We want a robotic lawn mower that works without a boundary wire, for people with up to 1,000 m² of lawn who buy online and set it up themselves. It has to mow all of that in a 10-hour day, going back to its dock to charge, and cope with 40% slopes. Owners set the cutting height from the phone, anywhere from 35 to 80 mm. Plan on 20,000 a year. It should retail around €1,200, so I need parts and assembly under €450.

The dock is a separate project. It gives 25.2 V at 3 A, and the mower must drive in and connect unaided. The mower runs at 21.6 V nominal, should average 60 W while mowing and last 2.4 hours on a charge. People will hose it down, so IP56. It has to pass EN 50636-2-107, the safety standard for robot mowers, and I want the blades stopped within 2 seconds of someone lifting it or hitting stop.

Every one of these goes out by parcel carrier, and returns eat the margin. Keep the mower within 760 x 500 x 320 mm and 16 kg, so one person can carry it by one hand, and it should survive a 600 mm drop in its carton. Blades and battery must be changeable at home with a screwdriver and a hex key, because I don't want mowers posted back for that.

## Design

## What a day's mowing asks for

At 0.47 m/s, with a 220 mm cut and 50 mm of overlap, the mower covers 0.17 × 0.47 × 3,600 = 288 m²/h. 1,000 m² takes 3.5 h, or about 4.2 h with turns. That is two charges, even of 2.2 h, with about 3 h on the dock between them.

A 300 mm cut would also fit the width limit. But the blades draw about 43 W at 220 mm (an estimated 2 A at 21.6 V), so 300 mm would take 59 W and leave 1 W of the 60 W average for driving and computing.

The battery is 7.5 Ah: 21.6 × 7.5 × 0.9 / 60 = 2.4 h. But blades at 43 W, electronics at about 10 W and driving at 137 N × 0.1 × 0.47 m/s / 48% efficiency = 13 W make 66 W, which leaves 2.2 h.

## Layout

| Question | Chosen | Alternative, and why it loses |
|---|---|---|
| Drive | Two 226 mm front wheels, two rear castors | Four driven wheels: two more 0.75 kg gearmotors bring 14.0 kg to 15.5 kg, and cost too much |
| Which end drives | Front | Rear drive grips better uphill, but meets every root with an 80 mm castor |
| Cutter | Disc with three swinging blades | A rigid 220 × 40 × 2 mm bar carries about 24 J at 2,800 rpm; one 3 g blade carries about 1 J |
| Number of discs | One | Two of 220 mm side by side, with 100 mm to each side, need 640 mm against 500 mm |
| Height setting | Motor and disc rise together | A fixed motor needs a spline sliding 63 mm in wet clippings |
| Position | Satellite receiver and camera | Satellites alone fail under trees and don't see obstacles |

The battery sits 89 mm ahead of the axle to load the drive wheels. The antenna is under the highest point, 290 mm up, with a clear view of the sky.

## Torque and force

| Axis | Needs | Has |
|---|---|---|
| Each wheel, 40% slope at 16 kg | 157 N × (0.371 + 0.1 × 0.928) × 0.113 m / 2 = 4.1 N m | 4.5 N m rated, 9 peak |
| Lift | about 18 N weight, plus 2 × (18 × 80 / 17) × 0.1 = 17 N friction in the bushes | 100 N rated at 4 mm/s |
| Disc | about 43 W in ordinary grass | 88 W, 0.3 N m |

The wheel shaft runs in a 6801 bearing in the motor mount. It lies 33.5 mm from the middle of the tread, against 59 mm for the gearbox face, which relieves the gearbox of most of the bending. The motor shaft slides through the bearing and is bonded there, so no press force passes through the gearbox.

An 8 × 2 lead screw turns through a 2:1 gear pair. Its lead angle of about 5° is below the friction angle, so the disc holds its height without power.

Pushing against a stone at rated torque, the wheels give 2 × 4.5 / 0.113 = 80 N, and at peak up to 159 N if the tyres grip. A guard bar pushed inward then sees 159 × 13 / (3 × 6.3² / 6) = 104 MPa, against roughly 80 for PP-GF30; one caught from the side may snap at 80 N already. Either bares the blades, so the bars must be thickened to bear 159 N both ways. The carriage's arm and bushes have yet to be worked out for that load.

## One dry box

All electronics except lamps, camera and console sit in one tub, closed by a lid with 16 screws. A 4 mm silicone cord in a 3.1 mm groove is squeezed by 22%. Only three driven things pass the tub's wall: two wheel shafts with lip seals, and the cutter behind a rubber bellows. Bumper, castors and stop key work through the wall by magnets and Hall sensors. One Hall board design serves five places, which helps the cost.

## Stopping

- **Lifting:** both castors drop 14 mm. After 0.25 s the blade motor brakes. Lifting only the nose or one side leaves a castor on the ground, so the nose and both sides need lift sensors of their own to brake the blade. The model below has none of the changes asked for here yet; this one, the guard bars, the tipping, the running time and the costing hold up its release.
- **Stop key:** a magnet at each end has its own sensor channel. A lost magnet or a pulled plug also stops the mower.
- **Bumper:** two springs of about 1 N/mm, preloaded by 9 mm, give 18 N at rest and 30 N after 6 mm. That absorbs 0.14 J. Full speed is ½ × 14 × 0.47² = 1.5 J, so the camera must slow the mower to 0.15 m/s (0.16 J) first, and the wheels brake for the remainder.

## Pieces and processes

At 20,000 a year, moulds pay for themselves on nearly every piece. Moulded plastic also keeps a machined or cast chassis out of the budget.

| Pieces | Material | Process, and what it asks |
|---|---|---|
| Shell, fascia, console, stop key | ASA, for sunlight | Injection moulded; draft, 3.5 mm shell wall |
| Skirt, bumper, wheel wells | PP, which gives under knocks and when the carton is dropped | Injection moulded |
| Tub, hatch, wheel cores, shield | PP-GF30 | Injection moulded; slides for the tub's drive seats |
| Lid | PC-ABS | Injection moulded |
| Carriage, lift frame, disc, handle, castor forks | PA6-GF30, for strength | Injection moulded, walls of about 3 mm; the carriage's bush seats reamed |
| Lamp lenses | PC | Injection moulded |
| Bellows | EPDM | Moulded round a mandrel |
| Tyres | TPE | Moulded over the wheels |
| Motor mounts | Aluminium A380 | Die cast, bearing seat milled |
| Wheel hubs | Sintered stainless steel | Pressed along the axis |
| Castor stems and axles | Stainless steel 304 | Cold headed, grooves rolled |
| Blades | Spring steel, 0.6 mm | Stamped from strip, two edges ground |
| Charging contacts | Phosphor bronze, nickel plated | Stamped and bent |

Bought: motors, battery, camera, vision computer, receiver, antennas, display, bearings, shaft seals and standard screws.

## Leads

The blade motor's lead has a loop for the 63 mm of travel. Combs hold the tail's leads to the tub's sides, clear of the lift. Leads to the nose pass through 16 mm holes that admit their plugs; slit grommets are clipped on afterwards.

## Building and repairing it

1. Hall boards, bumper and complete nose go onto the empty tub, while a straight driver still reaches the nose screws from inside.
2. Drive units, bellows, cutter, lift and boards follow, then the lid with its console.
3. Battery and hatch close the box. Wheel wells, skirt and shell cover it.
4. Shield, disc, handle, castors and wheels come last.

The owner reaches each blade by one M4 screw, and the battery by six hatch screws. The carry handle is under the tail, its hand slot over 100 mm behind the blade circle.

## Check against the brief

| Target | Verdict |
|---|---|
| 1,000 m² in 10 h | To be tested; about 7 h by calculation |
| No wire, set up by the owner | Receiver and camera provided; the base station for satellite corrections isn't in the model, so ask who supplies it; setup to be tested |
| 40% slope | Torque met, 3.6 of 4.5 N m at 14.0 kg; missed when the stop key is pressed downhill, which can tip the mower; grip to be tested |
| Height 35 to 80 mm | Range met: 28 to 91 mm; Wi-Fi and Bluetooth provided, the phone's app still to be made |
| 21.6 V, 60 W, 2.4 h | 60 W and 2.4 h missed by estimate: 66 W and 2.2 h, with no reserve for an aged battery. The disc must turn slower and the pack needs cells of more Ah; then to be tested |
| Dock, 25.2 V at 3 A | Contacts and charging circuit provided; docking to be tested |
| IP56 | To be tested |
| EN 50636-2-107 | To be tested once lift sensors and guard bars are changed |
| Blades stopped in 2 s | Missed when only the nose or one side is lifted, which counts only above 35° of tilt; otherwise to be tested, about 1.3 s estimated once both castors hang |
| 760 × 500 × 320 mm | Met: about 686 × 450 × 290 mm |
| 16 kg, one hand | Met: 14.0 kg; the handle's 137 N puts about 34 N of shear on each of its four screws, under 1 MPa in their bosses |
| 600 mm drop in carton | To be tested |
| Blades and battery changed at home | Met: hex key and screwdriver |
| €450 | Not costed, and must be before release; two drive motors, the moulded chassis and the shared Hall board serve it |

Weak spots, all still open:

- With the battery so far forward, the mower would tip over its nose at an estimated 27°. A 40% slope is 22°, so it must brake gently downhill. The stop key brakes the wheels hard and can tip it there, so it must stop only the blade at once, and the wheels over about 1 s: that takes 0.5 m/s², half of what lifts the castors on that slope.
- The cut ends about 115 mm inside the mower's widest point, which leaves a strip along walls; the client must say whether that will do.
- Guard bars stand about 9 mm apart, but two are left out beside each castor. Those gaps are about 33 mm wide and are the first thing to probe for the safety standard. Toes fit through, so the castors must move back 3 mm to let both bars return: √(80² + 171²) − 120 = 69 mm clears their 64 mm swing.
- The blade motor has no fan. Above 80 °C the mower slows down, so its heating in summer has to be worked out.
- The battery holds 162 Wh, so parcels travel as dangerous goods, if the carrier takes them: to be asked.

design.py (build123d, millimetres) builds the pieces and their assembly, and ends with product, the parts list, where each made piece names the folder of its shop programs. Its other words: bodies: what moves as one, the first standing still; joins: how the copies of a body hold; joints: a tree, each at 0 in the pose drawn; stops: copies that meet at the end of a range; couples: gears, screws, belts and cables; rolls: how it runs on the floor; springs: their two ends; cables: drawn only; order: each copy with the way it comes from, and how far; show: about six seconds of the product at work; along: threaded on before the wire is fixed; yearly: how many are made in a year; spec: the ratings, loads, sizes and flows of such a product; drives: what moves each axis; tools: tool points with their payload; unit: two parts of one bought reducer or screw. Part 1 of 4:

FILE: design.py
"""Wire-free robotic lawn mower: two driven front wheels, two castors, a blade disc on a powered lift.

The origin is on the ground under the middle of the drive axle. The nose points to -y and the mower's left side to +x.
"""

import functools
import math

from build123d import *


# ---------------------------------------------------------------- moulding rules and fasteners
WALL, NYLON_WALL = 3.5, 3
DRAFT = 1.5
BOSS, PILOT, CLEAR = 8.4, 3.3, 4.6  # for 4.2 thread-forming screws
SMALL_BOSS, SMALL_PILOT, SMALL_CLEAR = 6.4, 2.3, 3.2  # for 2.9 thread-forming screws
TINY_BOSS, TINY_PILOT, TINY_CLEAR, TINY_DEPTH = 4.8, 1.7, 2.5, 5.6  # for 2.2 thread-forming screws
BOARD = 1.6
MAGNET_D, MAGNET_H = 6, 3
TIGHT = 0.04
SLIP = 0.03  # off a shaft that slides into a ball bearing whose outer ring is pressed in
GASKET, GASKET_SET = 2.5, 1.6  # closed-cell foam, free and squeezed
RUBBER, BEAD = 1.6, 0.4  # flanges of the bellows, and the ribs that bite into them

# ---------------------------------------------------------------- drive wheels
AXLE_Z = 113
WHEEL_X, WHEEL_W = 168, 48  # inner face and width of the tread
TYRE_R, RIM_R, LUGS = 102, 96, 18
WEB_Z, HUB_Z, HEX_AF = 30, 10, 10  # from the wheel's inner face
HUB_AF, HUB_SHOULDER, HUB_SPIGOT, HUB_PLAY, HUB_SCREW_HOLE = 18, WEB_Z + 1.5, 14, 0.1, 6.6  # the steel hub in each wheel
RING_R, CAP_R, CAP_SEAT_R = 92, 81, 76
GEARBOX_X, GEARMOTOR_D, GEARMOTOR_L, GEARBOX_PCD = 133, 42, 108, 35
MOUNT_X, MOUNT_FLANGE, MOUNT_PITCH, MOUNT_SPIGOT, NOSE_X = 136, 4, 49, 46, 166
AXLE_D, AXLE_BEARING_D, AXLE_SEAT_D, AXLE_BEARING_X = 12, 21, 20.99, 156  # bearing 6801 in a seat M7
WELL_X, WELL_DEPTH, WELL_R, WELL_FOOT_Z, WELL_FIX = 145, 54, 128, 54, [(66, 24), (-66, 24), (0, -41)]  # holes from the axle

# ---------------------------------------------------------------- shell
SHELL_FOOT_Z, WELL_Z, SHELL_ARCH_R = 120, 248, 138
CROWN_Y, CROWN_TOP, CROWN_R = 230, 278, (1200, 2150)  # the spine's highest point, and its radii across and along
BLENDS = (3, 4, 6)  # how far the rounds reach at the console opening, the spine's crease and the shoulder
LIP_LINE = [(-20, 259), (200, 271, 2000), (420, 265)]  # y, z
# From nose to tail: console opening, spine crease, valley (share of the way out, z), z of the flank, shoulder crease, belly, foot.
SHELL_RIBS = [
    ((0, 4), (0, -200), (0.33, 220), 199, (0, -206, 186), 0, (0, -210)),
    ((7, 4), (24, -199), (0.33, 220), 199, (30, -205, 186), 0, (31, -209)),
    ((14, 4), (45, -197), (0.30, 214), 195, (58, -204, 186), 0, (60, -208)),
    ((21, 5), (58, -191), (0.22, 200), 190, (82, -201, 186), 0, (84, -205)),
    ((28, 6), (65, -179), (0.14, 194), 192, (110, -195, 187), 0, (112, -199)),
    ((35, 8), (70, -161), (0.13, 199), 197, (142, -186, 188), 0, (145, -190)),
    ((42, 11), (74, -140), (0.13, 210), 203, (172, -173, 190), 0, (176, -177)),
    ((49, 15), (78, -118), (0.13, 221), 210, (192, -156, 192), 0, (197, -160)),
    ((56, 21), (81, -96), (0.13, 230), 219, (201, -131, 198), 0, (206, -135)),
    ((63, 29), (84, -72), (0.14, 238), 231, (203, -98, 222), 0, (207, -102)),
    ((69, 40), (87, -42), (0.16, 244), 244, (202, -54, 246), 0, (206, -58)),
    ((74, 56), (91, -2), (0.20, 248), 250, (203, -4, 257), 0, (207, -7)),
    ((78, 80), (95, 44), (0.24, 253), 247, (202, 45, 250), 1, (211, 45)),
    ((82, 112), (99, 90), (0.28, 261), 252, (188, 92, 243), 10, (209, 93)),
    ((86, 152), (102, 140), (0.30, 266), 259, (179, 142, 247), 7, (203, 143)),
    ((88, 204), (105, 200), (0.30, 269), 263, (172, 200, 252), 5, (196, 202)),
    ((89, 260), (107, 260), (0.30, 269), 264, (166, 262, 254), 7, (188, 265)),
    ((88, 318), (105, 320), (0.30, 268), 262, (153, 326, 253), 7, (176, 333)),
    ((78, 362), (92, 370), (0.30, 266), 259, (127, 379, 250), 5, (152, 395)),
    ((56, 386), (66, 397), (0.30, 265), 257, (90, 410, 248), 3, (110, 432)),
    ((28, 396), (33, 408), (0.30, 265), 256, (46, 424, 247), 1, (56, 446)),
    ((0, 398), (0, 410), (0.30, 265), 256, (0, 427, 247), 0, (0, 449)),
]
SHELL_SIDE_EDGE = [(-250, 139), (60, 139), (60, 158), (212, 158, 22), (246, 226, 26), (330, 233, 100), (500, 233), (500, 40), (-250, 40)]  # y, z
SHELL_FRONT_EDGE = [(45, 227, 4), (60, 168, 4), (154, 175, 8), (180, 130)]  # x, z
# Towers of the lid that carry the shell: x, y, top, thickness of the skirt's tab that lies on it.
TOWERS = [(165, -140, 178, WALL), (152, 146, 240, 0), (148, 280, 232, WALL)]
SKIRT_EAR, BAFFLE = (160, 180), (188, 144)

# ---------------------------------------------------------------- skirt and fascia
SKIRT_FOOT_Z, TAIL_FOOT_Z, LEDGE_Z, ARCH_R = 50, 59, 112, 122
SEAM, SEAM_GAP = ((150, -146), (230, -226)), 0.4
# From nose to tail: top edge, line under the shell's edge, outer edge of the bevel, knee, foot.
SKIRT_RIBS = [
    ((0, -202, 180), (0, -205, 130), (0, -213, 120), (0, -216, 102), (0, -219)),
    ((40, -201, 180), (40, -204, 130), (42, -212, 120), (42, -215, 102), (42, -218)),
    ((79, -197, 181), (80, -200, 130), (84, -208, 120), (84, -211, 102), (84, -214)),
    ((114, -190, 181), (115, -193, 131), (122, -201, 120), (123, -204, 102), (124, -207)),
    ((143, -181, 181), (144, -184, 133), (156, -192, 120), (157, -195, 102), (158, -198)),
    ((166, -171, 181), (168, -174, 136), (185, -182, 120), (186, -185, 102), (187, -188)),
    ((181, -160, 181), (187, -161, 138), (206, -169, 120), (208, -171, 102), (210, -173)),
    ((191, -148, 182), (196, -146, 138), (216, -151, 120), (220, -149, 102), (225, -147)),
    ((195, -138, 183), (199, -133, 145), (219, -134, 131), (224, -118, 110), (230, -104)),
    ((197, -121, 188), (199, -122, 176), (220, -123, 173), (224, -99, 157), (232, -72)),
    ((197, -100, 211), (199, -98, 209), (220, -98, 208), (223, -78, 191), (232, -52)),
    ((197, -56, 240), (199, -55, 238), (220, -56, 237), (223, -42, 215), (233, -28)),
    ((197, -2, 250), (199, -2, 248), (218, -4, 246), (221, -1, 223), (231, 0)),
    ((194, 51, 239), (196, 50, 237), (214, 48, 234), (217, 42, 215), (227, 28)),
    ((190, 97, 213), (191, 94, 209), (210, 92, 205), (213, 78, 191), (222, 52)),
    ((191, 123, 183), (193, 118, 178), (208, 119, 169), (211, 99, 157), (219, 72)),
    ((191, 136, 168), (193, 131, 160), (208, 131, 131), (210, 112, 116), (215, 100)),
    ((189, 150, 168), (192, 148, 156), (207, 147, 116), (209, 138, 99), (212, 135)),
    ((187, 174, 168), (190, 174, 156), (204, 178, 115), (206, 178, 99), (208, 178)),
    ((185, 196, 168), (187, 198, 157), (201, 212, 116), (203, 215, 100), (205, 215)),
    ((183, 208, 172), (185, 215, 166), (198, 241, 124), (200, 247, 105), (202, 247)),
    ((178, 222, 196), (179, 229, 193), (192, 256, 160), (196, 272, 113), (198, 272)),
    ((170, 240, 224), (171, 246, 219), (183, 268, 204), (191, 300, 115), (193, 300)),
    ((163, 274, 236), (165, 275, 227), (174, 294, 219), (186, 330, 117), (188, 330)),
    ((152, 318, 239), (154, 319, 231), (161, 330, 221), (178, 365, 118), (180, 366)),
    ((134, 358, 239), (136, 359, 232), (143, 367, 222), (163, 403, 119), (165, 404)),
    ((103, 398, 239), (104, 399, 232), (109, 405, 222), (127, 440, 119), (128, 442)),
    ((54, 418, 239), (55, 420, 232), (57, 426, 222), (66, 458, 119), (66, 460)),
    ((0, 423, 239), (0, 425, 232), (0, 431, 222), (0, 462, 119), (0, 464)),
]
GRIP_W, GRIP_Z = 110, 102  # notch in the tail's foot, for the hand that takes the handle
PORT_Z, PORT_W, PORT_H, PORT_BACK_Y, DIVIDER = 144, 100, 25, -180, 14
CONTACT_X, CONTACT_W, CONTACT_T, CONTACT_L = 27, 10, 0.8, 16
CONTACT_BEND_R, CONTACT_BASE = 1.6, (-9, 10)
TAB_W, TAB_L, TAB_ROOT = 6.3, 11, 6.5  # flat tab DIN 46244 6.3 x 0.8
LAMP = [(89, 169, 1), (152, 174, 2), (159, 163, 2), (100, 158, 3)]  # x, z
LAMP_FACE, LENS_T = [(66, -201.5), (125, -190), (182, -165.5)], 3  # x, y
LENS_RIM, LENS_SINK, LENS_ROWS = 1.6, 0.4, (162, 165.5, 169)
LENS_DEPTH, LENS_CORNER, LENS_FLANGE, LENS_BOND = 7.5, 3, 1.2, 0.1  # the collar behind each lens, its flange and their bond line
LAMP_BOARD_X, LAMP_BOARD_Y, LAMP_BOARD_Z, LAMP_PITCH, LAMP_SOCKET = 122, -172.5, 151, 40, (0, 0)
LAMP_ROOM, LAMP_COVER_Y, LAMP_COVER_T, LAMP_WALL = (77, 36, 3, 124.5, 160), -167, 1, 1.6  # width, height, corner, x, z
FASCIA_FIX, FASCIA_SEAT_Y = (76, 140), -172  # x, z
BEZEL_Y, BEZEL_WALL, BEZEL_FIX = -194, 2.5, (40, 169)
LENS_X, LENS_Z, EMITTER_Z, EMITTER_W, EMITTER_H = 22, 192, 214, 36, 16
CAMERA_FIX, CAMERA_EAR_Y = (41, 194), -183
SILL_Z, SILL_SLOTS, SILL_PITCH = 180, 5, 20

# ---------------------------------------------------------------- bumper
NOSE_Y, BUMPER_CORNER, BUMPER_RETURN = -222, ((198, -192.5), (222, -163)), 30  # the face leads the fascia by more than its travel
BUMPER_Z, BUMPER_DEPTH, GROOVES, GROOVE_END_Y = 86, 19, (90, 82, 74), -163
PEGS_X, PEG_BACK = range(-180, 181, 36), 15
BUMPER_TRAVEL, BUMPER_GUIDE_X, BUMPER_POST_X, BUMPER_FIX_X = 6, 76, 40, 152
BUMPER_MAGNET_X, BUMPER_MAGNET_D, BUMPER_MAGNET_H = 56, 12, 6
CARRIER_Y, GUIDE_END_Y = -180, -186

# ---------------------------------------------------------------- console
MOAT_Z, ISLAND_Z, PANEL_T = 259, 273, 2
CONSOLE_PLAN = [(72, -1, 52), (93, 190, 600), (93, 403, 66)]
ISLAND_PLAN = [(63, 43, 42), (81, 220, 500), (79, 383, 56)]
PANEL_PLAN = [(54, 114, 12), (54, 214, 22)]
DAM_PLAN, DAM_WALL, GASKET_LAP = [(60, 116, 12), (72, 230, 300), (72, 355, 30)], 2.2, 2.5  # wall and gasket lie wholly on the lid's flat top
CONSOLE_FIX = [(48, 128), (58, 232), (48, 338)]
STOP_Y, STOP_W, STOP_L, STOP_TOP, STOP_FLOOR, STOP_TRAVEL = 89, 96, 42, 282, 266, 4
STOP_POST_X, STOP_GUIDE_X, STOP_GUIDE_D, STOP_SLEEVE_Z = 18, 34, 8.4, (253, 275)
DISPLAY_Y, DISPLAY_W, DISPLAY_L = 158, 82, 43
KEY_Y, KEYS_X, LIGHT_Y, LIGHT_X = 197, (-36, -12, 12, 36), 208, 14
PANEL_BOARD_Z, PANEL_BOARD_FIX = 262, [(52, 141), (52, 197)]
PANEL_SOCKETS = {"main": (16, 166), "receiver": (0, 204), "rain": (-16, 166)}  # under the console board
RAIN_Y = 22
ANTENNA_Y, ANTENNA_R, ANTENNA_TOP, ANTENNA_FIX_R = 290, 66, 290, 51
RECEIVER_Y, RECEIVER_Z, RECEIVER_FIX = 305, 262, (20, 14)
CAP_RING, CAP_CORD, CAP_GAP, CAP_GLAND = 120, 3, 2.4, 3.5  # O-ring between the console's spigot and the cap's bore
RADIO_Y, RADIO = 228, (79, 10, 0.4)  # antenna for the base station's corrections

# ---------------------------------------------------------------- chassis
TUB_X, TUB_FRONT, TUB_REAR, TUB_CORNER = 125, -160, 380, 45
FLOOR_Z, DECK_Z, RIM_Z, LID_Z = 58, 124, 160, 244
FLANGE, SEAL_D, SEAL_OUT, SEAL_GROOVE = 6, 4, 1.5, 3.1
LID_FIX = [(58, -170.5), (119, -154), (135.5, -80), (135.5, 50), (135.5, 130), (135.5, 230), (135.5, 310), (103, 385.5)]
BAY_Y, BAY_W, BAY_L, BAY_TOP = -89, 176.4, 74.4, 108
BATTERY = (176, 74, 46)
SERVICE_Y, SERVICE_TOP, SERVICE_X = -27, 66, 18
HATCH_FIX = [(105, -110), (105, -40), (0, -143), (0, 1)]
MAIN_Y, MAIN_W, MAIN_L, MAIN_Z, MAIN_FIX = -82, 152, 104, 122, [(70, -122), (70, -56)]
SOCKETS = {  # on the main board
    **{name: (x, -38) for name, x in {"left wheel": 56, "blade": 18, "lift": -18, "right wheel": -52}.items()},
    **{name: (x, -68) for name, x in {"left castor": 62, "stop key": 51, "home": 40, "console": 23, "service": 6, "right castor": -7, "switch": -18, "battery": -56}.items()},
    **{name: (x, -124) for name, x in {"left bumper": 58, "left lamp": 44, "computer": 22, "charge": -24, "right lamp": -44, "right bumper": -58}.items()},
}
SPREADER_Y, SPREADER_L, SPREADER_X, SPREADER_TOP, SPREADER_T, SPREADER_FIX = -100, 56, 78, 158, 1.5, [(88, -118), (88, -82)]
COMPUTER_FIX = (29, 20)
HALL_W, HALL_L, HALL_PITCH, HALL_STAND = 30, 10, 22, 4
BUMP_HALL_Y, BUMP_HALL_Z = -149, 80
LAMP_GROMMET, CAMERA_GROMMET, CHARGE_GROMMET = (38, 130), (0, 143), (0, 121)  # x, z
FRONT_GROMMET_D, GROMMET_D, TWIN_PITCH = 16, 12, 4.8  # each hole passes its lead's plug
TERMINAL, TERMINAL_BODY, TERMINAL_NOSE, TERMINAL_TOP = (-80, -66), (8, 16), (6, 14, 1), 9
COMBS_Y, COMB_SLOTS, COMB_Z = (150, 230), [(92, 4), (104, 2.5)], 142  # x and width of each slot
RAIN_GROMMET_Y, VENT_X = 56, 40
HANDLE_PLAN, HANDLE_SLOT, HANDLE_H = [(38, 326, 8), (38, 378, 10), (60, 398, 10), (60, 448, 16)], (96, 30, 10, 0, 413), 17
HANDLE_FIX = [(26, 338), (26, 366)]

# ---------------------------------------------------------------- cutter and lift
DISC_Y, CUT_R, DISC_R, BLADE_PIVOT_R = 180, 110, 92, 83
CUT_Z, CUT_LOW, CUT_HIGH = 60, 28, 91
BLADE_L, BLADE_W, BLADE_T, BLADE_BEVEL, BLADE_PLAY = 35, 18, 0.6, 20, 0.5
# Heights above the blades.
DISC_TOP, HUB_TOP, CUP_FLOOR, SLEEVE_LOW, ARM_LOW, ARM_TOP = 12, 21, 29, 101, 124, 128
HUB_D, HUB_PILOT, HUB_PCD, SPINDLE_D = 34, 14, 25, 8
BLADE_MOTOR_D, BLADE_MOTOR_L, BLADE_MOTOR_PCD = 63, 70, 50
CUP_R, SHIELD_R, SHIELD_RIM_Z = 37, 116, 5
GUARD_BARS, GUARD_R, GUARD_Z, GUARD_T = 60, (113.7, 120), (-8, 12), 3
GIRDER_X, GIRDER_Y, GIRDER_H, GIRDER_T = 37, (-12, 16, 66), 16, 2.4  # from the disc's axis: start, full height, end
INSERT_HOLE, INSERT_L = 5.6, 6  # for a heat-set insert M4 of 6.3 over its knurl
COLLAR_R, COLLAR_Z, CLAMP_R = 58, 146, 71
ROD_X, ROD_Y, ROD_D, ROD_LOW, ROD_L, ROD_CHAMFER = 32, 258, 8, 117, 118, 0.5
SCREW_Y, SCREW_LEAD, NUT_PITCH = 260, 2, 16
JOURNAL_D, JOURNAL_CHAMFER = 5, 0.3  # ends of the lead screw, e7 in bearings 685
FRAME_Z, FRAME_FOOT_Z, FRAME_LEGS = 226, 139, [(58, 268), (0, 322)]
MODULE, GEAR_TEETH, PINION_TEETH, GEAR_Z, GEAR_W = 1, 40, 20, 233, 4
LIFT_MOTOR_Y, LIFT_MOTOR_PITCH = SCREW_Y + MODULE * (GEAR_TEETH + PINION_TEETH) / 2, 17
HOME_Y, HOME_Z, HOME_MAGNET_Z = 228, FRAME_Z + NYLON_WALL + HALL_STAND, ARM_TOP + 2

# ---------------------------------------------------------------- castors
CASTOR_X, CASTOR_Y, CASTOR_R, CASTOR_W, TRAIL, DROP = 80, 348, 40, 32, 24, 14
FORK_X, FORK_TOP, STEM_D, STEM_TOP, STEM_MAGNET_H = 22.5, 104, 10, 166, 5
HOUSING_LOW, HOUSING_TOP, HOUSING_FIX, CASTOR_WELL_Z = 107, 148, 30, STEM_TOP + STEM_MAGNET_H + 1

# Rotations in degrees that turn z the way that the name says; Plane.XZ looks to the front and Plane.YZ to the left.
UP, DOWN, FRONT, BACK, LEFT, RIGHT = (0, 0, 0), (180, 0, 0), (90, 0, 0), (-90, 0, 0), (0, 90, 0), (0, -90, 0)
SIDES = [Location(Plane((0, 0, AXLE_Z), x_dir=(0, side, 0), z_dir=(side, 0, 0))) for side in (1, -1)]  # z outward along the axle, y up
SLOPE = math.tan(math.radians(DRAFT))
ON_FLOOR = (Align.CENTER, Align.CENTER, Align.MIN)


# ================================================================ shapes that many pieces share
def both(half):
    """The points and their mirror images across the middle."""
    return [*half, *[(-c[0], *c[1:]) for c in half[::-1] if c[0]]]


def oblong(w, l, r=0, x=0, y=0):
    return [(x + sx * w / 2, y + sy * l / 2, r) for sx, sy in ((1, -1), (1, 1), (-1, 1), (-1, -1))]


def circle_of(r, count, first=0, y=0):
    return [(r * math.cos(a), y + r * math.sin(a)) for a in (math.radians(first + 360 * k / count) for k in range(count))]


def outline(corners, grow=0.0, z=0.0):
    """A closed outline through corners (x, y, radius), grown all round."""
    points = [Vector(c[0], c[1]) for c in corners]
    hand = math.copysign(1, sum(a.cross(b).Z for a, b in zip(points, points[1:] + points[:1])))
    arcs, edges = [], []
    for k, corner in enumerate(corners):
        a, b = (points[k] - points[k - 1]).normalized(), (points[(k + 1) % len(points)] - points[k]).normalized()
        na, nb = (Vector(v.Y, -v.X) * hand for v in (a, b))
        tip = points[k] + (na + nb) * (grow / (1 + na.dot(nb))) + Vector(0, 0, z)
        radius = max(corner[2] + grow * math.copysign(1, a.cross(b).Z * hand), 0.2) if len(corner) > 2 and corner[2] else 0
        back = radius * math.tan(math.acos(min(a.dot(b), 1)) / 2)
        arcs.append((tip - a * back, a, tip + b * back, radius))
    for (start, way, end, radius), following in zip(arcs, arcs[1:] + arcs[:1]):
        edges += [Edge.make_tangent_arc(start, way, end)] if radius else []
        edges += [Edge.make_line(end, following[0])] if (end - following[0]).length > 1e-6 else []
    return Wire(edges)


def prism(corners, *levels, on=Plane.XY):
    """An extrusion with draft and chamfers: each level is (height, how far the outline has grown there)."""
    if len(levels) == 2 and levels[0][1] == levels[1][1]:
        return Solid.extrude(on * Face(outline(corners, *levels[0][::-1])), on.z_dir * (levels[1][0] - levels[0][0]))
    return Solid.make_loft([on * outline(corners, grow, z) for z, grow in levels], ruled=True)


def turned(*profile):
    """A half section (r, z, radius) revolved about z."""
    return Solid.revolve(Plane.XZ * Face(outline(profile)), 360, Axis.Z)


def post(d, root, tip, draft=0.6):
    """A round post along z, d across at its tip and thicker toward its root; a core pin has the same shape."""
    return turned((0, root), (d / 2 + abs(tip - root) * math.tan(math.radians(draft)), root), (d / 2, tip), (0, tip))


def pin(d, z0, z1):
    return post(d, z0, z1, 0)


def cored(d, mouth, floor, at=4):
    """A moulded hole with the least draft, d across at that depth."""
    return post(d - 2 * (abs(floor - mouth) - at) * math.tan(math.radians(0.6)), mouth, floor)


def tube(outer, inner, z0, z1):
    return turned((inner / 2, z0), (outer / 2, z0), (outer / 2, z1), (inner / 2, z1))


def rib(length, t, root, tip):
    """A drafted rib along x, t thick at its tip."""
    return prism(oblong(length, t), (root, abs(tip - root) * 0.01), (tip, 0))


def bead(r, root, tip):
    """A low ring that bites into flat rubber."""
    return turned((r - 0.7, root), (r + 0.7, root), (r + 0.4, tip), (r - 0.4, tip))


def facing_front(points):
    """Places (x, z) for features that run along y: their z counts toward the nose from the axle."""
    return [Location((x, 0, z), FRONT) for x, z in points]


def hoop(points):
    """Half a ring, from the middle of the nose to the middle of the tail, square to the middle plane at both ends."""
    a, b = (points[1] - points[0]).length, (points[-1] - points[-2]).length
    return Edge.make_spline(points, [Vector(a, 0, 0), Vector(-b, 0, 0)], parameters=list(range(len(points))), scale=False)


def bezier(poles, count, start=0, end=1):
    n, shares = len(poles) - 1, [start + (end - start) * k / (count - 1) for k in range(count)]
    return [sum((p * (math.comb(n, i) * t**i * (1 - t) ** (n - i)) for i, p in enumerate(poles)), Vector()) for t in shares]


def blended(lengths, reaches):
    """The points of curves (poles, count) that follow each other, with a round between each two."""
    share = lambda poles, reach: reach / ((len(poles) - 1) * (poles[1] - poles[0]).length)
    curves = [bezier(poles, count, share(poles, before), 1 - share(poles[::-1], after)) for (poles, count), before, after in zip(lengths, (0, *reaches), (*reaches, 0))]
    rounds = [bezier([a[-1], poles[-1], b[0]], 5) for a, b, (poles, _) in zip(curves, curves[1:], lengths)]
    return [curves[0], *(part for pair in zip(rounds, curves[1:]) for part in pair)]


def panel(rings):
    return Shell.make_loft([Wire([hoop(r)]) for r in rings], ruled=len(rings) == 2).faces()[0]


def banded(ribs):
    """Ribs, each in lengths from crease to crease, regrouped as bands of rings."""
    return [[list(ring) for ring in zip(*band)] for band in zip(*ribs)]


def inward(bands, depth):
    """The bands that lie depth under these, mitred at the creases."""
    if not depth:
        return bands
    normals = [[[Vector(n.X * (p.X > 0), n.Y, n.Z).normalized() for p in ring for n in [face.normal_at(p)]] for ring in band] for band in bands for face in [panel(band)]]
    creases = [normals[0][0], *([(a + b) / (1 + a.dot(b)) for a, b in zip(upper[-1], lower[0])] for upper, lower in zip(normals, normals[1:])), normals[-1][-1]]
    way, under = -depth if normals[-1][-1][0].Y < 0 else depth, []
    for band, ns, first, last in zip(bands, normals, creases, creases[1:]):
        shares = [k / (len(band) - 1) for k in range(len(band))]
        under.append([[p + (ns[k][i] + (first[i] - ns[0][i]) * (1 - t) + (last[i] - ns[-1][i]) * t) * way for i, p in enumerate(band[k])] for k, t in enumerate(shares)])
    return under


def level(ring, z):
    return [Vector(p.X, p.Y, z) for p in ring]


def lofted(bands, caps=()):
    """The solid that these bands, their mirror images and flat caps enclose."""
    faces = [panel(band) for band in bands]
    faces += [f.mirror(Plane.YZ) for f in faces] + [Face(Wire([hoop(r), hoop(r).mirror(Plane.YZ)])) for r in caps]
    return Solid(Shell(faces)).fix()


# ================================================================ shell
def on_crown(spot):
    return Vector(spot.X, spot.Y, CROWN_TOP - spot.X**2 / (2 * CROWN_R[0]) - (spot.Y - CROWN_Y) ** 2 / (2 * CROWN_R[1]))


@functools.cache
def shell_body(depth=0):
    """All that lies depth under the shell's outer face. That face has rounded creases."""
    ribs = []
    for opening, crease, (share, valley), flank, shoulder, belly, foot in SHELL_RIBS:
        o, c, s, f = on_crown(Vector(opening)), on_crown(Vector(crease)), Vector(shoulder), Vector(*foot, SHELL_FOOT_Z)
        out = lambda u, z: Vector(c.X + (s.X - c.X) * u, c.Y + (s.Y - c.Y) * u, z)
        well, middle = Vector(o.X * 0.97, 200 + (o.Y - 200) * 0.985, WELL_Z), (o + c) / 2
        lengths = [([well, o], 2), ([o, on_crown(middle) * 2 - middle, c], 4), ([c, out(share, valley), out(0.7, flank), s], 8), ([s, (s + f) / 2 + Vector(belly, 0, belly), f], 5)]
        ribs.append([bezier(*length) for length in lengths] if depth else blended(lengths, BLENDS))
    bands = inward(banded(ribs), depth)
    bands[0][0], bands[-1][-1] = level(bands[0][0], WELL_Z - depth), level(bands[-1][-1], SHELL_FOOT_Z - depth / 3)
    return lofted(bands, (bands[0][0], bands[-1][-1]))


def under_lip(grow=0):
    return prism([*LIP_LINE, (420, 230), (-20, 230)], (-120, grow), (120, grow), on=Plane.YZ)


def shell_trims(grow=0):
    """What is cut from under the shell: side line, wheel arches, nose line, console opening."""
    arch = turned((0, 160), (SHELL_ARCH_R - 11 + grow, 160), (SHELL_ARCH_R + 3 + grow, 216), (SHELL_ARCH_R + 3 + grow, 320), (0, 320))
    return [
        prism(SHELL_SIDE_EDGE, (-320, grow), (320, grow), on=Plane.YZ),
        *[Location((0, -2, AXLE_Z), way) * arch for way in (LEFT, RIGHT)],
        prism(both(SHELL_FRONT_EDGE), (160, grow), (320, grow), on=Plane.XZ),
        prism(both(CONSOLE_PLAN), (WELL_Z - 10, 2), (ANTENNA_TOP, 2)) & under_lip(grow),
    ]


def make_shell():
    with BuildPart() as shell:
        add(shell_body())
        add(shell_body(WALL), mode=Mode.SUBTRACT)
        for trim in shell_trims():
            add(trim, mode=Mode.SUBTRACT)
        for x, y, top, tab in both(TOWERS):  # screw bosses
            add((Pos(x, y) * post(BOSS, ANTENNA_TOP, top + tab)) & shell_body(WALL / 2))
            add(Pos(x, y) * cored(PILOT, top + tab, top + 45) & shell_body(WALL - 0.6), mode=Mode.SUBTRACT)
    return shell.part


# ================================================================ skirt, fascia, lamps, camera
@functools.cache
def skirt_bands(depth=0):
    ribs = []
    for top, edge, bevel, knee, foot in SKIRT_RIBS:
        t, e, b, k, f = Vector(top), Vector(edge), Vector(bevel), Vector(knee), Vector(*foot, SKIRT_FOOT_Z)
        drop = b.Z - k.Z
        waist = (b + k) / 2 - Vector(0, 0, 0.35 * drop * min(drop / 100, 1))
        ribs.append([[t, e], [e, b], bezier([b, waist, k], 6), [k, f]])
    bands = inward(banded(ribs), depth)
    bands[0][0] = [Vector(p.X, p.Y, rib[0][2]) for p, rib in zip(bands[0][0], SKIRT_RIBS)]
    bands[-1][-1] = level(bands[-1][-1], SKIRT_FOOT_Z)
    return bands


@functools.cache
def skirt_wall():
    """The black wall all round the mower, from which fascia and skirt are cut."""
    outer, inner = skirt_bands(), skirt_bands(WALL)
    return lofted([*outer, [outer[-1][-1], inner[-1][-1]], *inner, [inner[0][0], outer[0][0]]])


@functools.cache
def skirt_body(depth):
    """All that lies within that wall, from depth under its outer face."""
    bands = [list(band) for band in skirt_bands(depth)]
    bands[0][0] = [p + (p - q).normalized() * 1.5 for p, q in zip(*bands[0])]
    bands[-1][-1] = level(bands[-1][-1], SKIRT_FOOT_Z - 1)
    roof = [Vector(p.X * 0.95, 110 + (p.Y - 110) * 0.97, ANTENNA_TOP) for p in bands[0][0]]
    return lofted([[roof, bands[0][0]], *bands], (roof, bands[-1][-1]))


def skirt_trims(grow=0):
    """The room for the bumper, both wheel openings, and the foot that rises toward the tail."""
    opening = [(-320, LEDGE_Z), (-ARCH_R, LEDGE_Z), (-ARCH_R, AXLE_Z + ARCH_R, ARCH_R - 2), (ARCH_R - 5, AXLE_Z + ARCH_R, ARCH_R - 2)]
    foot = [(ARCH_R + 18, SKIRT_FOOT_Z + 1), (430, TAIL_FOOT_Z), (520, TAIL_FOOT_Z), (520, 0), (-320, 0)]
    return prism(opening + foot, (-320, grow), (320, grow), on=Plane.YZ)


def grip_notch(grow=0):
    return prism(both([(GRIP_W / 2 + 12, 0), (GRIP_W / 2 - 4, GRIP_Z, 14)]), (-520, grow), (-430, grow), on=Plane.XZ)


def nose_sector(grow):
    return prism(both([*SEAM, (230, -320)]), (0, grow), (320, grow))


def skirt_tabs():
    """x, y and underside of each tab."""
    return [(x, y, top) for x, y, top, tab in TOWERS if tab] + [(*SKIRT_EAR, RIM_Z + WALL)]


def tab_plan(x, y):
    return oblong(60, 26, 8, x + math.copysign(22, x), y)


def make_skirt():
    with BuildPart() as skirt:
        add(skirt_wall())
        for x, y in both([BAFFLE]):  # ribs that stiffen the arches and keep clippings out
            add(Pos(x + math.copysign(15, x), y) * rib(30, 1.2, 160, SKIRT_FOOT_Z) & skirt_body(WALL / 2))
        add(skirt_trims(), mode=Mode.SUBTRACT)
        add(nose_sector(SEAM_GAP), mode=Mode.SUBTRACT)
        add(grip_notch(), mode=Mode.SUBTRACT)
        for x, y, z in both(skirt_tabs()):  # tabs
            add(prism(tab_plan(x, y), (z, 0), (z + WALL, 0)) & skirt_body(WALL / 2))
            add(Pos(x, y) * pin(CLEAR + 0.6, z, z + WALL), mode=Mode.SUBTRACT)
    return skirt.part


def charging_bays(wall=0):
    width = (PORT_W - DIVIDER) / 2
    return [prism(oblong(width, PORT_H, 2, side * (PORT_W - width) / 2, PORT_Z), (-PORT_BACK_Y - wall, wall - 0.7), (225, wall + 0.5), on=Plane.XZ) for side in (1, -1)]


def lamp_window(side, grow=0, corners=LAMP):
    return prism([(side * x, z, r) for x, z, r in corners], (165, grow + 0.4), (225, grow - 0.6), on=Plane.XZ)


def drain_slots():
    return [prism(oblong(1.4, 12, 0, SILL_PITCH * (k - SILL_SLOTS // 2), SILL_Z), (197, 0), (210, 0.15), on=Plane.XZ) for k in range(SILL_SLOTS)]


LAMP_FIX = [(LAMP_BOARD_X + s * LAMP_PITCH / 2, LAMP_BOARD_Z) for s in (-1, 1)]
LAMP_NOTCH, LAMP_SILL_Z = (5, 4.2), LAMP_ROOM[4] - (LAMP_ROOM[1] - LAMP_WALL) / 2
LAMP_LEAD_Y, CONTACT_BOSS_Y = LAMP_COVER_Y - LAMP_NOTCH[1] / 2, PORT_BACK_Y + 10


def make_fascia():
    with BuildPart() as fascia:
        add(skirt_wall() & nose_sector(0))
        add(skirt_trims(), mode=Mode.SUBTRACT)
        backs = [*charging_bays(2.4), prism(oblong(DIVIDER, PORT_H + 5, 0, 0, PORT_Z), (196, 0), (225, 0.4), on=Plane.XZ)]
        backs.append(prism(oblong(110, 2.4, 0, 0, SILL_Z - 1.6), (-BEZEL_Y + 0.3, 0), (225, 0.4), on=Plane.XZ))  # sill under the camera
        bosses = [(FASCIA_FIX, BOSS, PILOT, FASCIA_SEAT_Y, 25.5), (BEZEL_FIX, SMALL_BOSS, SMALL_PILOT, BEZEL_Y + BEZEL_WALL, 8)]
        bosses += [(LAMP_FIX[0], SMALL_BOSS, SMALL_PILOT, LAMP_BOARD_Y, 18.5), (LAMP_FIX[1], SMALL_BOSS, SMALL_PILOT, LAMP_BOARD_Y, 8.5)]
        backs += [place * post(d, 225, -y) for at, d, _, y, _ in bosses for place in facing_front(both([at]))]
        for side in (1, -1):  # walls round the lamps, each with a notch for its lead
            plan, rim = [(side * x, z, r) for x, z, r in oblong(*LAMP_ROOM)], -LAMP_COVER_Y
            walls = [prism(plan, (rim, inset), (225, inset + lean), on=Plane.XZ) for inset, lean in ((0, 0.6), (-LAMP_WALL, -0.6))]
            backs.append(walls[0] - walls[1] - prism(oblong(LAMP_NOTCH[0], 8, 0, side * LAMP_BOARD_X, LAMP_SILL_Z), (rim, 0.05), (rim + LAMP_NOTCH[1], 0), on=Plane.XZ))
        for back in backs:
            add(back & skirt_body(WALL / 2))
        for at, _, pilot, y, depth in bosses:
            with Locations(facing_front(both([at]))):
                add(cored(pilot, -y, depth - y), mode=Mode.SUBTRACT)
        add(charging_bays(), mode=Mode.SUBTRACT)
        add(prism(oblong(DIVIDER + 8, PORT_H - 1, 0, 0, PORT_Z), (199, 0), (225, 0.4), on=Plane.XZ), mode=Mode.SUBTRACT)
        add(prism(oblong(PORT_W, PORT_H, 2, 0, PORT_Z), (200, -0.6), (204, 1.2), (226, 1.6), on=Plane.XZ), mode=Mode.SUBTRACT)  # bevel round the port's mouth
        with Locations(facing_front(both([(CONTACT_X, PORT_Z)]))):  # contact screws
            add(post(SMALL_BOSS, -PORT_BACK_Y - 1, -CONTACT_BOSS_Y))
            add(cored(SMALL_PILOT, -CONTACT_BOSS_Y, -PORT_BACK_Y), mode=Mode.SUBTRACT)
            with GridLocations(0, CONTACT_W + 1.6, 1, 2):  # ribs that keep the contacts from turning
                add(rib(16, 1.2, -PORT_BACK_Y, -PORT_BACK_Y + 1.5))
        with Locations(facing_front(both([(CONTACT_X + CONTACT_BASE[1] - 1.2, PORT_Z)]))):  # slots for the contacts' tabs
            add(prism(oblong(3, TAB_W + 0.5), (-PORT_BACK_Y - 3, 0), (-PORT_BACK_Y, 0.05)), mode=Mode.SUBTRACT)
        add([lamp_window(side) for side in (1, -1)], mode=Mode.SUBTRACT)
        add(drain_slots(), mode=Mode.SUBTRACT)
    return fascia.part


def lamp_slab(front, back):
    """What lies between two bows, so far behind the lamp's face."""
    bows = [Edge.make_three_point_arc(*[(x, y + depth, 130) for x, y in LAMP_FACE]) for depth in (front, back)]
    return Solid.extrude(Face(Wire([*bows, *(Edge.make_line(bows[0] @ end, bows[1] @ end) for end in (0, 1))])), (0, 0, 70))


def make_left_lamp_lens():
    face = Edge.make_three_point_arc(*LAMP_FACE)
    with BuildPart() as lens:
        add(lamp_slab(0, LENS_DEPTH))
        add(lamp_window(1, -LENS_BOND), mode=Mode.INTERSECT)
        # A collar lines the window, and its flange is bonded to the fascia's inner face
        add(lamp_slab(LENS_T, LENS_DEPTH) & lamp_window(1, LENS_FLANGE) & skirt_body(WALL + LENS_BOND))
        hollow = lamp_slab(LENS_T, 2 * LENS_DEPTH) & lamp_window(1, -LENS_BOND - LENS_RIM, [(x, z, LENS_CORNER) for x, z, _ in LAMP])
        floor = hollow.faces().filter_by(GeomType.CYLINDER).sort_by(Axis.Y)[0]
        add(hollow.fillet(LENS_RIM / 2, floor.edges()), mode=Mode.SUBTRACT)
        # Inside a raised rim, crossed flutes spread the light.
        field = prism(LAMP, (165, -LENS_RIM - 0.6), (225, 0.4 - LENS_RIM), on=Plane.XZ)
        add(lamp_slab(-2, LENS_SINK) & field, mode=Mode.SUBTRACT)
        for k in range(16):
            spot, along = face @ (0.235 + 0.034 * k), face % (0.235 + 0.034 * k)
            centre = spot + Vector(along.Y, -along.X) * (2.6 - LENS_SINK)
            add(Pos(centre.X, centre.Y) * pin(6, 150, 180) & field, mode=Mode.SUBTRACT)
        for z in LENS_ROWS:
            groove = turned((face.radius + 1, z - 3), (face.radius + 1, z + 3), (face.radius - LENS_SINK - 0.6, z))
            add(Pos(face.arc_center) * groove & field, mode=Mode.SUBTRACT)
    return lens.part


def make_right_lamp_lens():
    with BuildPart() as lens:
        add(make_left_lamp_lens().mirror(Plane.YZ))
    return lens.part


LAMP_BOARD_PLAN, LAMP_HOLES = oblong(LAMP_PITCH + 10, 24, 1, 0, 7), both([(LAMP_PITCH / 2, 0)])


def make_lamp_board():
    with BuildPart() as board:
        add(prism(LAMP_BOARD_PLAN, (0, 0), (BOARD, 0)))
        with Locations(LAMP_HOLES):
            Hole(SMALL_CLEAR / 2)
    return board.part


def make_lamp_cover():
    with BuildPart() as cover:
        add(prism(oblong(*LAMP_ROOM[:3]), (0, 0), (LAMP_COVER_T, 0)))
    return cover.part


def make_lead_seal():
    with BuildPart() as seal:
        Box(LAMP_NOTCH[0] + 0.4, LAMP_NOTCH[1] + 0.4, 4)
        Hole(1.1)
    return seal.part


def make_charging_contact():
    """A strip that lies on the back of its bay and reaches forward to meet the dock's pin. Its tab reaches back for the lead's push-on flag."""
    (x0, x1), t, r = CONTACT_BASE, CONTACT_T, CONTACT_BEND_R
    with BuildPart() as contact:
        section = [(x1 - t, 0, r), (x1 - t, -TAB_L), (x1, -TAB_L), (x1, t, r + t), (x0 + t, t, r), (x0 + t, CONTACT_L), (x0, CONTACT_L), (x0, 0, r + t)]
        add(prism(section, (-CONTACT_W / 2, 0), (CONTACT_W / 2, 0), on=Plane.XZ))
        with Locations([(TAB_ROOT + 5, side * (TAB_W / 2 + 2)) for side in (1, -1)]):
            add(prism(oblong(10, 4, 0.8), (-TAB_L, 0), (t, 0)), mode=Mode.SUBTRACT)
        Hole(SMALL_CLEAR / 2)
    return contact.part


BROW = [(49.5, 204, 1), (44, 226, 3)]  # x, z
CAMERA_WINDOW, WINDOW_T = oblong(78, 19, 3, 0, LENS_Z), 1


def make_camera_bezel():
    face = -BEZEL_Y
    with BuildPart() as bezel:
        add(prism(both([(57, SILL_Z + 0.5, 1), (46, 229, 3)]), (face - BEZEL_WALL, 0), (face, 0), on=Plane.XZ))
        add(prism(both(BROW), (face, 0), (face + 4, -0.3), on=Plane.XZ))
        add(prism(both(BROW), (face - BEZEL_WALL, -2.2), (face + 4 - BEZEL_WALL, -2.4), on=Plane.XZ), mode=Mode.SUBTRACT)
        add(prism(oblong(96, 19, 2, 0, SILL_Z - 6.5), (face - 2 * BEZEL_WALL, 0), (face - BEZEL_WALL, 0), on=Plane.XZ))  # apron for its screws
        add(prism(CAMERA_WINDOW, (face - WINDOW_T, 0.1), (face, 0.1), on=Plane.XZ), mode=Mode.SUBTRACT)
        add(prism(oblong(EMITTER_W, EMITTER_H, 2, 0, EMITTER_Z), (face - 5, 0.35), (face + 5, 0.1), on=Plane.XZ), mode=Mode.SUBTRACT)
        with Locations(facing_front(both([(LENS_X, LENS_Z)]))):
            add(pin(14.4, face - BEZEL_WALL, face), mode=Mode.SUBTRACT)
        with Locations(facing_front(both([CAMERA_FIX]))):
            add(post(SMALL_BOSS, face - BEZEL_WALL, -CAMERA_EAR_Y))
            add(cored(SMALL_PILOT, -CAMERA_EAR_Y, face - BEZEL_WALL), mode=Mode.SUBTRACT)
        with Locations(facing_front(both([BEZEL_FIX]))):
            add(pin(SMALL_CLEAR, face - 6, face), mode=Mode.SUBTRACT)
    return bezel.part


def make_camera_window():
    with BuildPart() as window:
        add(prism([(x, z - LENS_Z, r) for x, z, r in CAMERA_WINDOW], (0, 0), (WINDOW_T, 0)))
    return window.part


CAMERA_FRONT, CAMERA_BACK = 188.5, 172  # ahead of the axle


def make_camera():
    with BuildPart() as camera:
        add(prism(oblong(72, 40, 3, 0, 204), (CAMERA_BACK, 0), (CAMERA_FRONT, 0), on=Plane.XZ))
        add(prism(oblong(2 * CAMERA_FIX[0] + 8, 9, 4, 0, CAMERA_FIX[1]), (-CAMERA_EAR_Y - 2, 0), (-CAMERA_EAR_Y, 0), on=Plane.XZ))
        with Locations(facing_front(both([CAMERA_FIX]))):
            add(pin(SMALL_CLEAR, 170, 190), mode=Mode.SUBTRACT)
        with Locations(facing_front(both([(LENS_X, LENS_Z)]))):
            add(turned((0, 188), (7, 188), (7, 192.8), (5.8, 192.8), (5, 191.5), (3.5, 191.5), (2, 192.3), (0, 192.5)))
    return camera.part


def make_emitter():
    with BuildPart() as emitter:
        add(prism(oblong(EMITTER_W, EMITTER_H, 2, 0, EMITTER_Z), (CAMERA_FRONT, 0), (197.4, 0), on=Plane.XZ))
        with Locations(facing_front([(x, EMITTER_Z) for x in (-11, 0, 11)])):
            add(turned((0, 197), (4, 197), (4, 198.4, 0.9), (0, 198.4)))
    return emitter.part


# ================================================================ bumper
@functools.cache
def bumper_path():
    """The left half of the face: a flat bow, the corner, and a straight return."""
    bow = Edge.make_tangent_arc((0, NOSE_Y), (1, 0), BUMPER_CORNER[0])
    corner = Edge.make_tangent_arc(bow @ 1, bow % 1, BUMPER_CORNER[1])
    return bow, corner, Edge.make_line(corner @ 1, corner @ 1 + (corner % 1) * BUMPER_RETURN)

def bumper_loft(section):
    """The section (depth behind the face, z) led round the nose. It grows toward the ends, which gives it draft."""
    def ring(spot, along):
        flare = 1 + 0.0009 * (spot.Y - NOSE_Y)
        return Wire.make_polygon([spot + Vector(-along.Y, along.X) * depth + Vector(0, 0, BUMPER_Z + (z - BUMPER_Z) * flare) for depth, z in section])

    bow, corner, end = ([ring(edge @ (k / count), edge % (k / count)) for k in range(count + 1)] for edge, count in zip(bumper_path(), (4, 6, 1)))
    right = lambda rings: [r.mirror(Plane.YZ) for r in rings]
    lengths = [right(end), right(corner), right(bow[:0:-1]) + bow, corner, end]
    return Solid(Shell([*(f for rings in lengths for f in Shell.make_loft(rings).faces()), Face(end[-1]), Face(right(end)[-1])])).fix()


def bumper_face_y(x):
    radius = bumper_path()[0].radius
    return NOSE_Y + radius - math.sqrt(radius**2 - x**2)


def make_bumper():
    back = BUMPER_DEPTH
    with BuildPart() as bumper:
        add(bumper_loft([(back, 107), (4, 106), (0, 96), (0, 68), (3, 65), (back, 64.3), (back, 67), (4, 68.5), (4, 95), (6.5, 103), (back, 104.3)]))
        ahead = prism(oblong(600, 100, 0, 0, GROOVE_END_Y - 50), (0, 0), (200, 0))
        for z in GROOVES:
            add(bumper_loft([(-1, z + 2.8), (-1, z - 2.8), (2, z - 1.2), (2, z + 1.2)]) & ahead, mode=Mode.SUBTRACT)
        for x in PEGS_X:  # pegs that comb the grass
            y = bumper_face_y(x)
            add(Pos(x, 0, 0) * prism(both([(1.1, 59), (1.6, 65.5)]), (-y - PEG_BACK, 0), (-y - 8, -0.2), on=Plane.XZ))
        for x, hole in both([(BUMPER_FIX_X, PILOT), (BUMPER_POST_X, CLEAR)]):  # posts that bear on the carrier
            with Locations(facing_front([(x, BUMPER_Z)])):
                add(post(BOSS, -bumper_face_y(x) - 4 + abs(x) / 200 + 0.6, NYLON_WALL - CARRIER_Y))
                add(cored(hole, NYLON_WALL - CARRIER_Y, -bumper_face_y(x) - 4.6), mode=Mode.SUBTRACT)
    return bumper.part


def make_bumper_carrier():
    plan, back, stop = oblong(2 * BUMPER_FIX_X + 18, 26, 6, 0, BUMPER_Z), -CARRIER_Y, BUMPER_TRAVEL - TUB_FRONT
    with BuildPart() as carrier:
        add(prism(plan, (stop + 1, -0.2), (back + NYLON_WALL, 0), on=Plane.XZ))
        add(prism(plan, (stop + 1, -2.8), (back, -3), on=Plane.XZ), mode=Mode.SUBTRACT)
        with Locations(facing_front(both([(BUMPER_GUIDE_X, BUMPER_Z)]))):  # the bores flare, so that a knock at one corner tilts it without jamming
            add(post(15, back, stop))
            add(post(15, back, -GUIDE_END_Y))
            add(post(10, stop, -GUIDE_END_Y, 2), mode=Mode.SUBTRACT)
        with Locations(facing_front(both([(BUMPER_MAGNET_X, BUMPER_Z)]))):
            add(post(BUMPER_MAGNET_D + 3.6, back, stop - 1))
            add(post(BUMPER_MAGNET_D + 0.05, stop - 1, stop - 1 + BUMPER_MAGNET_H), mode=Mode.SUBTRACT)
            add(post(BUMPER_MAGNET_D - 2, stop, back), mode=Mode.SUBTRACT)
        with Locations(facing_front(both([(BUMPER_FIX_X, BUMPER_Z)]))):
            add(pin(CLEAR, back, back + NYLON_WALL), mode=Mode.SUBTRACT)
    return carrier.part


BUMPER_SPRING = dict(wire=1.2, outer=18.6, active_coils=3.5, free_length=29, fitted_length=TUB_FRONT - CARRIER_Y)
STOP_SPRING = dict(wire=0.6, outer=9.6, active_coils=4.5, free_length=21, fitted_length=STOP_TOP - 2.5 - STOP_FLOOR)


def coil(wire, outer, fitted_length, **_):
    with BuildPart() as spring:
        add(tube(outer, outer - 2 * wire, 0, fitted_length))
    return spring.part


def make_bumper_spring():
    return coil(**BUMPER_SPRING)


def make_stop_spring():
    return coil(**STOP_SPRING)


# ================================================================ console
STOP_PLAN = oblong(STOP_W, STOP_L, 19, 0, STOP_Y)
DISPLAY_PLAN = oblong(DISPLAY_W, DISPLAY_L, 1.5, 0, DISPLAY_Y)
KEY_PLANS = [oblong(15, 11, 5, x, KEY_Y) for x in KEYS_X]
LIGHTS, LIGHT_HOLE, LIGHT_PIPE_D, LIGHT_PIPE_L, KEY_PLAY, KEY_WEB = both([(LIGHT_X, LIGHT_Y)]), 3.1, 3, 9.5, 0.3, 2
PANEL_Z = ISLAND_Z - PANEL_T
ANTENNA_FIX = circle_of(ANTENNA_FIX_R, 3, 90, ANTENNA_Y)
RECEIVER_HOLES = both([(RECEIVER_FIX[0], RECEIVER_Y + s * RECEIVER_FIX[1]) for s in (-1, 1)])
RAIN_PLAN = oblong(22, 10, 4, 0, RAIN_Y)
STOP_GUIDES, STOP_SLOT = both([(STOP_GUIDE_X, STOP_Y)]), oblong(STOP_GUIDE_D + 3, STOP_GUIDE_D + 0.5, STOP_GUIDE_D / 2)


def console_body(depth=0):
    """The island with the key panel's recess and the stop key's well, depth under their faces."""
    island = prism(both(ISLAND_PLAN), (MOAT_Z - WALL - (depth > 0), 5.5 - depth), (ISLAND_Z - 3 - depth / 2, 2.2 - depth), (ISLAND_Z - depth, -1 - depth * 0.7))
    recess = prism(both(PANEL_PLAN), (PANEL_Z - depth, 1.2 + depth * 0.6), (ISLAND_Z + 1, 1.3 + depth * 0.6))
    well = prism(STOP_PLAN, (STOP_FLOOR - depth, 0.8 + depth * 0.6), (ISLAND_Z + 1, 1.1 + depth * 0.6))
    return island - recess - well


def make_console():
    under, lip = ISLAND_Z - WALL, LID_Z + GASKET_SET
    with BuildPart() as console:
        add(prism(both(CONSOLE_PLAN), (MOAT_Z - WALL, 0), (MOAT_Z, 0)))
        add((prism(both(CONSOLE_PLAN), (MOAT_Z, 0), (ISLAND_Z, -0.2)) - prism(both(CONSOLE_PLAN), (MOAT_Z, -WALL), (ISLAND_Z, 1 - WALL))) & under_lip(-0.4))  # rim of the moat
        add(console_body())
        add(console_body(WALL), mode=Mode.SUBTRACT)
        add(prism(both(DAM_PLAN), (lip, -0.2), (under + 0.5, 0.1)) - prism(both(DAM_PLAN), (lip, 0.2 - DAM_WALL), (under + 0.5, -0.1 - DAM_WALL)))  # sealing wall
        with Locations((0, ANTENNA_Y)):  # base ring of the antenna cap, which drains toward the tail, and the spigot that carries its O-ring
            spigot = CAP_RING / 2
            add(turned((spigot - 1.9, ISLAND_Z), (spigot + 0.02, ISLAND_Z), (spigot - 0.05, 280.5, 0.8), (spigot - 1.7, 280.5)))
            drains = [Rot(0, 0, turn) * prism(oblong(4, 10, 0, 0, ANTENNA_R), (ISLAND_Z, 0), (279, 0.3)) for turn in (-30, 30)]
            add(turned((64.3, ISLAND_Z), (ANTENNA_R + 0.5, ISLAND_Z), (ANTENNA_R, 278, 1), (64.4, 278)).cut(*drains))
            add(pin(8, under, ISLAND_Z), mode=Mode.SUBTRACT)
        add(prism(RAIN_PLAN, (MOAT_Z, 3), (MOAT_Z + 2, 2)))
        add(prism(RAIN_PLAN, (MOAT_Z - WALL, 0.1), (MOAT_Z + 2, 0.2)), mode=Mode.SUBTRACT)
        add(prism(DISPLAY_PLAN, (PANEL_Z - WALL, -3), (PANEL_Z, -3)), mode=Mode.SUBTRACT)
        add([prism(key, (PANEL_Z - WALL, KEY_WEB), (PANEL_Z, KEY_WEB + 0.05)) for key in KEY_PLANS], mode=Mode.SUBTRACT)
        with Locations(LIGHTS):
            add(pin(LIGHT_HOLE, PANEL_Z - WALL, PANEL_Z), mode=Mode.SUBTRACT)
        with Locations(both([(STOP_POST_X, STOP_Y)])):  # holes for the stop key's spring posts
            add(pin(7.6, STOP_FLOOR - WALL, STOP_FLOOR), mode=Mode.SUBTRACT)
        with Locations(STOP_GUIDES):  # long sleeves, close fore and aft and slotted sideways: the key may rock toward either end, and can't wedge
            low, high = STOP_SLEEVE_Z
            add(prism(STOP_SLOT, (low, 1.9), (STOP_FLOOR - WALL / 2, 2.2), (high, 1.9)))
            add(prism(STOP_SLOT, (low, 0), (high, 0.23)), mode=Mode.SUBTRACT)
        with Locations(ANTENNA_FIX):
            add(pin(SMALL_CLEAR, under, ISLAND_Z), mode=Mode.SUBTRACT)
        for places, d, pilot, tip, root in (  # screw bosses
            (both(CONSOLE_FIX[:1]), BOSS, PILOT, LID_Z, PANEL_Z - WALL),
            (both(CONSOLE_FIX[1:]), BOSS, PILOT, LID_Z, under),
            (both(PANEL_BOARD_FIX), TINY_BOSS, TINY_PILOT, PANEL_BOARD_Z, PANEL_Z - WALL),
            (RECEIVER_HOLES, SMALL_BOSS, SMALL_PILOT, RECEIVER_Z, under),
        ):
            with Locations(places):
                add(post(d, root + 2.2, tip))
                add(cored(pilot, tip, root + 1.4), mode=Mode.SUBTRACT)
    return console.part


def make_console_gasket():
    with BuildPart() as gasket:
        add(prism(both(DAM_PLAN), (0, GASKET_LAP), (GASKET, GASKET_LAP)))
        add(prism(both(DAM_PLAN), (0, -GASKET_LAP - DAM_WALL), (GASKET, -GASKET_LAP - DAM_WALL)), mode=Mode.SUBTRACT)
    return gasket.part


def make_key_panel():
    with BuildPart() as sheet:
        add(prism(both(PANEL_PLAN), (0, 0), (PANEL_T, 0)))
        add(prism(DISPLAY_PLAN, (0, 0.1), (PANEL_T, 0.1)), mode=Mode.SUBTRACT)
        add([prism(key, (0, KEY_PLAY), (PANEL_T, KEY_PLAY)) for key in KEY_PLANS], mode=Mode.SUBTRACT)
        with Locations(LIGHTS):
            Hole(LIGHT_HOLE / 2)
    return sheet.part


def make_display_window():
    with BuildPart() as window:
        add(prism(DISPLAY_PLAN, (0, 0), (PANEL_T, 0)))
    return window.part


KEY_SWITCH_H, KEY_GAP, KEYMAT_T = 2.5, 0.25, 0.8  # switches C&K PTS810


def make_keymat():
    """Four keys on one rubber web, which is glued under the console and keeps the rain out."""
    web, plan = PANEL_Z - WALL, oblong(98, 26, 8, 0, 199)
    with BuildPart() as mat:
        add(prism(plan, (web - KEYMAT_T, 0), (web, 0)))
        add([prism(key, (web, 0), (ISLAND_Z + 0.2, -0.1), (ISLAND_Z + 0.8, -0.8)) for key in KEY_PLANS])
        with Locations([(x, KEY_Y) for x in KEYS_X]):  # plungers
            add(post(3.5, web - KEYMAT_T, PANEL_BOARD_Z + KEY_SWITCH_H + KEY_GAP, 2))
        with Locations(LIGHTS):
            add(pin(LIGHT_HOLE, web - KEYMAT_T, web), mode=Mode.SUBTRACT)
    return mat.part


PANEL_BOARD_PLAN = oblong(112, 80, 3, 0, 174)


def make_console_board():
    with BuildPart() as board:
        add(prism(PANEL_BOARD_PLAN, (0, 0), (BOARD, 0)))
        with Locations(both(PANEL_BOARD_FIX)):
            Hole(TINY_CLEAR / 2)
    return board.part


def make_display():
    with BuildPart() as display:
        Box(DISPLAY_W + 4, DISPLAY_L + 3, PANEL_Z - WALL - PANEL_BOARD_Z - 0.2, align=ON_FLOOR)
    return display.part


STOP_MAGNET_Z = LID_Z + STOP_TRAVEL + 1


def make_stop_key():
    skirt, under = STOP_FLOOR + STOP_TRAVEL, STOP_TOP - 2.5
    with BuildPart() as key:
        add(prism(STOP_PLAN, (skirt, 0.2), (STOP_TOP, -0.2)))
        fillet(key.edges().group_by(Axis.Z)[-1], 3)
        add(prism(STOP_PLAN, (skirt, -1.9), (under - 1, -2.4), (under, -3.4)), mode=Mode.SUBTRACT)
        with Locations(both([(STOP_POST_X, STOP_Y)])):  # posts for the springs and the retaining washers
            add(post(6.8, under, STOP_FLOOR - WALL))
            add(cored(SMALL_PILOT, STOP_FLOOR - WALL, under), mode=Mode.SUBTRACT)
        with Locations(STOP_GUIDES):  # guide posts, each with the pocket of a magnet
            add(post(STOP_GUIDE_D, under, STOP_MAGNET_Z))
            add([cored(5.2, STOP_MAGNET_Z, under), post(MAGNET_D + 0.05, STOP_MAGNET_Z, STOP_MAGNET_Z + MAGNET_H)], mode=Mode.SUBTRACT)
    return key.part


STOP_BOARD_PLAN = oblong(2 * STOP_GUIDE_X + 10, 16, 1)


def make_stop_board():
    with BuildPart() as board:
        add(prism(STOP_BOARD_PLAN, (0, 0), (BOARD, 0)))
        with Locations(hall_holes(0, 0)):
            Hole(TINY_CLEAR / 2)
    return board.part


def make_antenna_cap():
    """Its bore squeezes the O-ring radially, so the seal puts no load on the screws."""
    top, foot, shoulder = ANTENNA_TOP, ISLAND_Z + 0.3, ISLAND_Z + CAP_GLAND
    bore, pilot = CAP_RING / 2 + CAP_GAP, CAP_RING / 2 + 0.3
    skirt = [(64, 279), (63.9, foot), (bore + 0.5, foot), (bore + 0.02, foot + 0.7), (bore - 0.02, shoulder), (pilot + 0.1, shoulder), (pilot, 282.5, 1)]
    with BuildPart() as cap:
        add(turned((0, top), (47, top), (47.2, top - 0.5), (48.2, top - 0.5), (48.4, top), (53, top, 3), (64.6, top - 6.4, 2), (64.8, 279), *skirt, (52.4, top - 2.6, 1), (0, top - 2.6)))
        with Locations(circle_of(ANTENNA_FIX_R, 3, 90)):
            add(post(SMALL_BOSS, top - 2, ISLAND_Z))
            add(cored(SMALL_PILOT, ISLAND_Z, top - 2.6), mode=Mode.SUBTRACT)
    return cap.part


GROUND_PLANE_D, GROUND_PLANE_T, COAX_HOLE = 90, 0.5, 8


def make_ground_plane():
    with BuildPart() as plane:
        Cylinder(GROUND_PLANE_D / 2, GROUND_PLANE_T, align=ON_FLOOR)
        Hole(COAX_HOLE / 2)
    return plane.part


def make_antenna():
    with BuildPart() as antenna:
        add(prism(oblong(50, 50, 4), (0, 0), (6, 0)))
        add(prism(oblong(38, 38, 3), (6, 0), (11, 0)))
    return antenna.part


def make_radio_antenna():
    with BuildPart() as antenna:
        Box(*RADIO, align=ON_FLOOR)
    return antenna.part


def make_receiver():
    with BuildPart() as receiver:
        add(prism(oblong(2 * RECEIVER_FIX[0] + 8, 2 * RECEIVER_FIX[1] + 8, 2), (0, 0), (BOARD, 0)))
        with GridLocations(2 * RECEIVER_FIX[0], 2 * RECEIVER_FIX[1], 2, 2):
            Hole(SMALL_CLEAR / 2)
        add(prism(oblong(26, 22, 1), (BOARD, 0), (5, 0)))
    return receiver.part


def make_rain_sensor():
    with BuildPart() as sensor:
        add(prism(RAIN_PLAN, (MOAT_Z - WALL, 0), (MOAT_Z - 0.5, 0)))
        add(prism(RAIN_PLAN, (MOAT_Z - WALL - 2, 2), (MOAT_Z - WALL, 2)))
        with Locations(both([(5, RAIN_Y)])):
            add(turned((0, MOAT_Z - 1), (2, MOAT_Z - 1), (2, MOAT_Z + 1.5, 1.5), (0, MOAT_Z + 1.5)))
    return sensor.part


# ================================================================ chassis
TUB_PLAN = both([(TUB_X, TUB_FRONT, TUB_CORNER), (TUB_X, TUB_REAR, TUB_CORNER)])
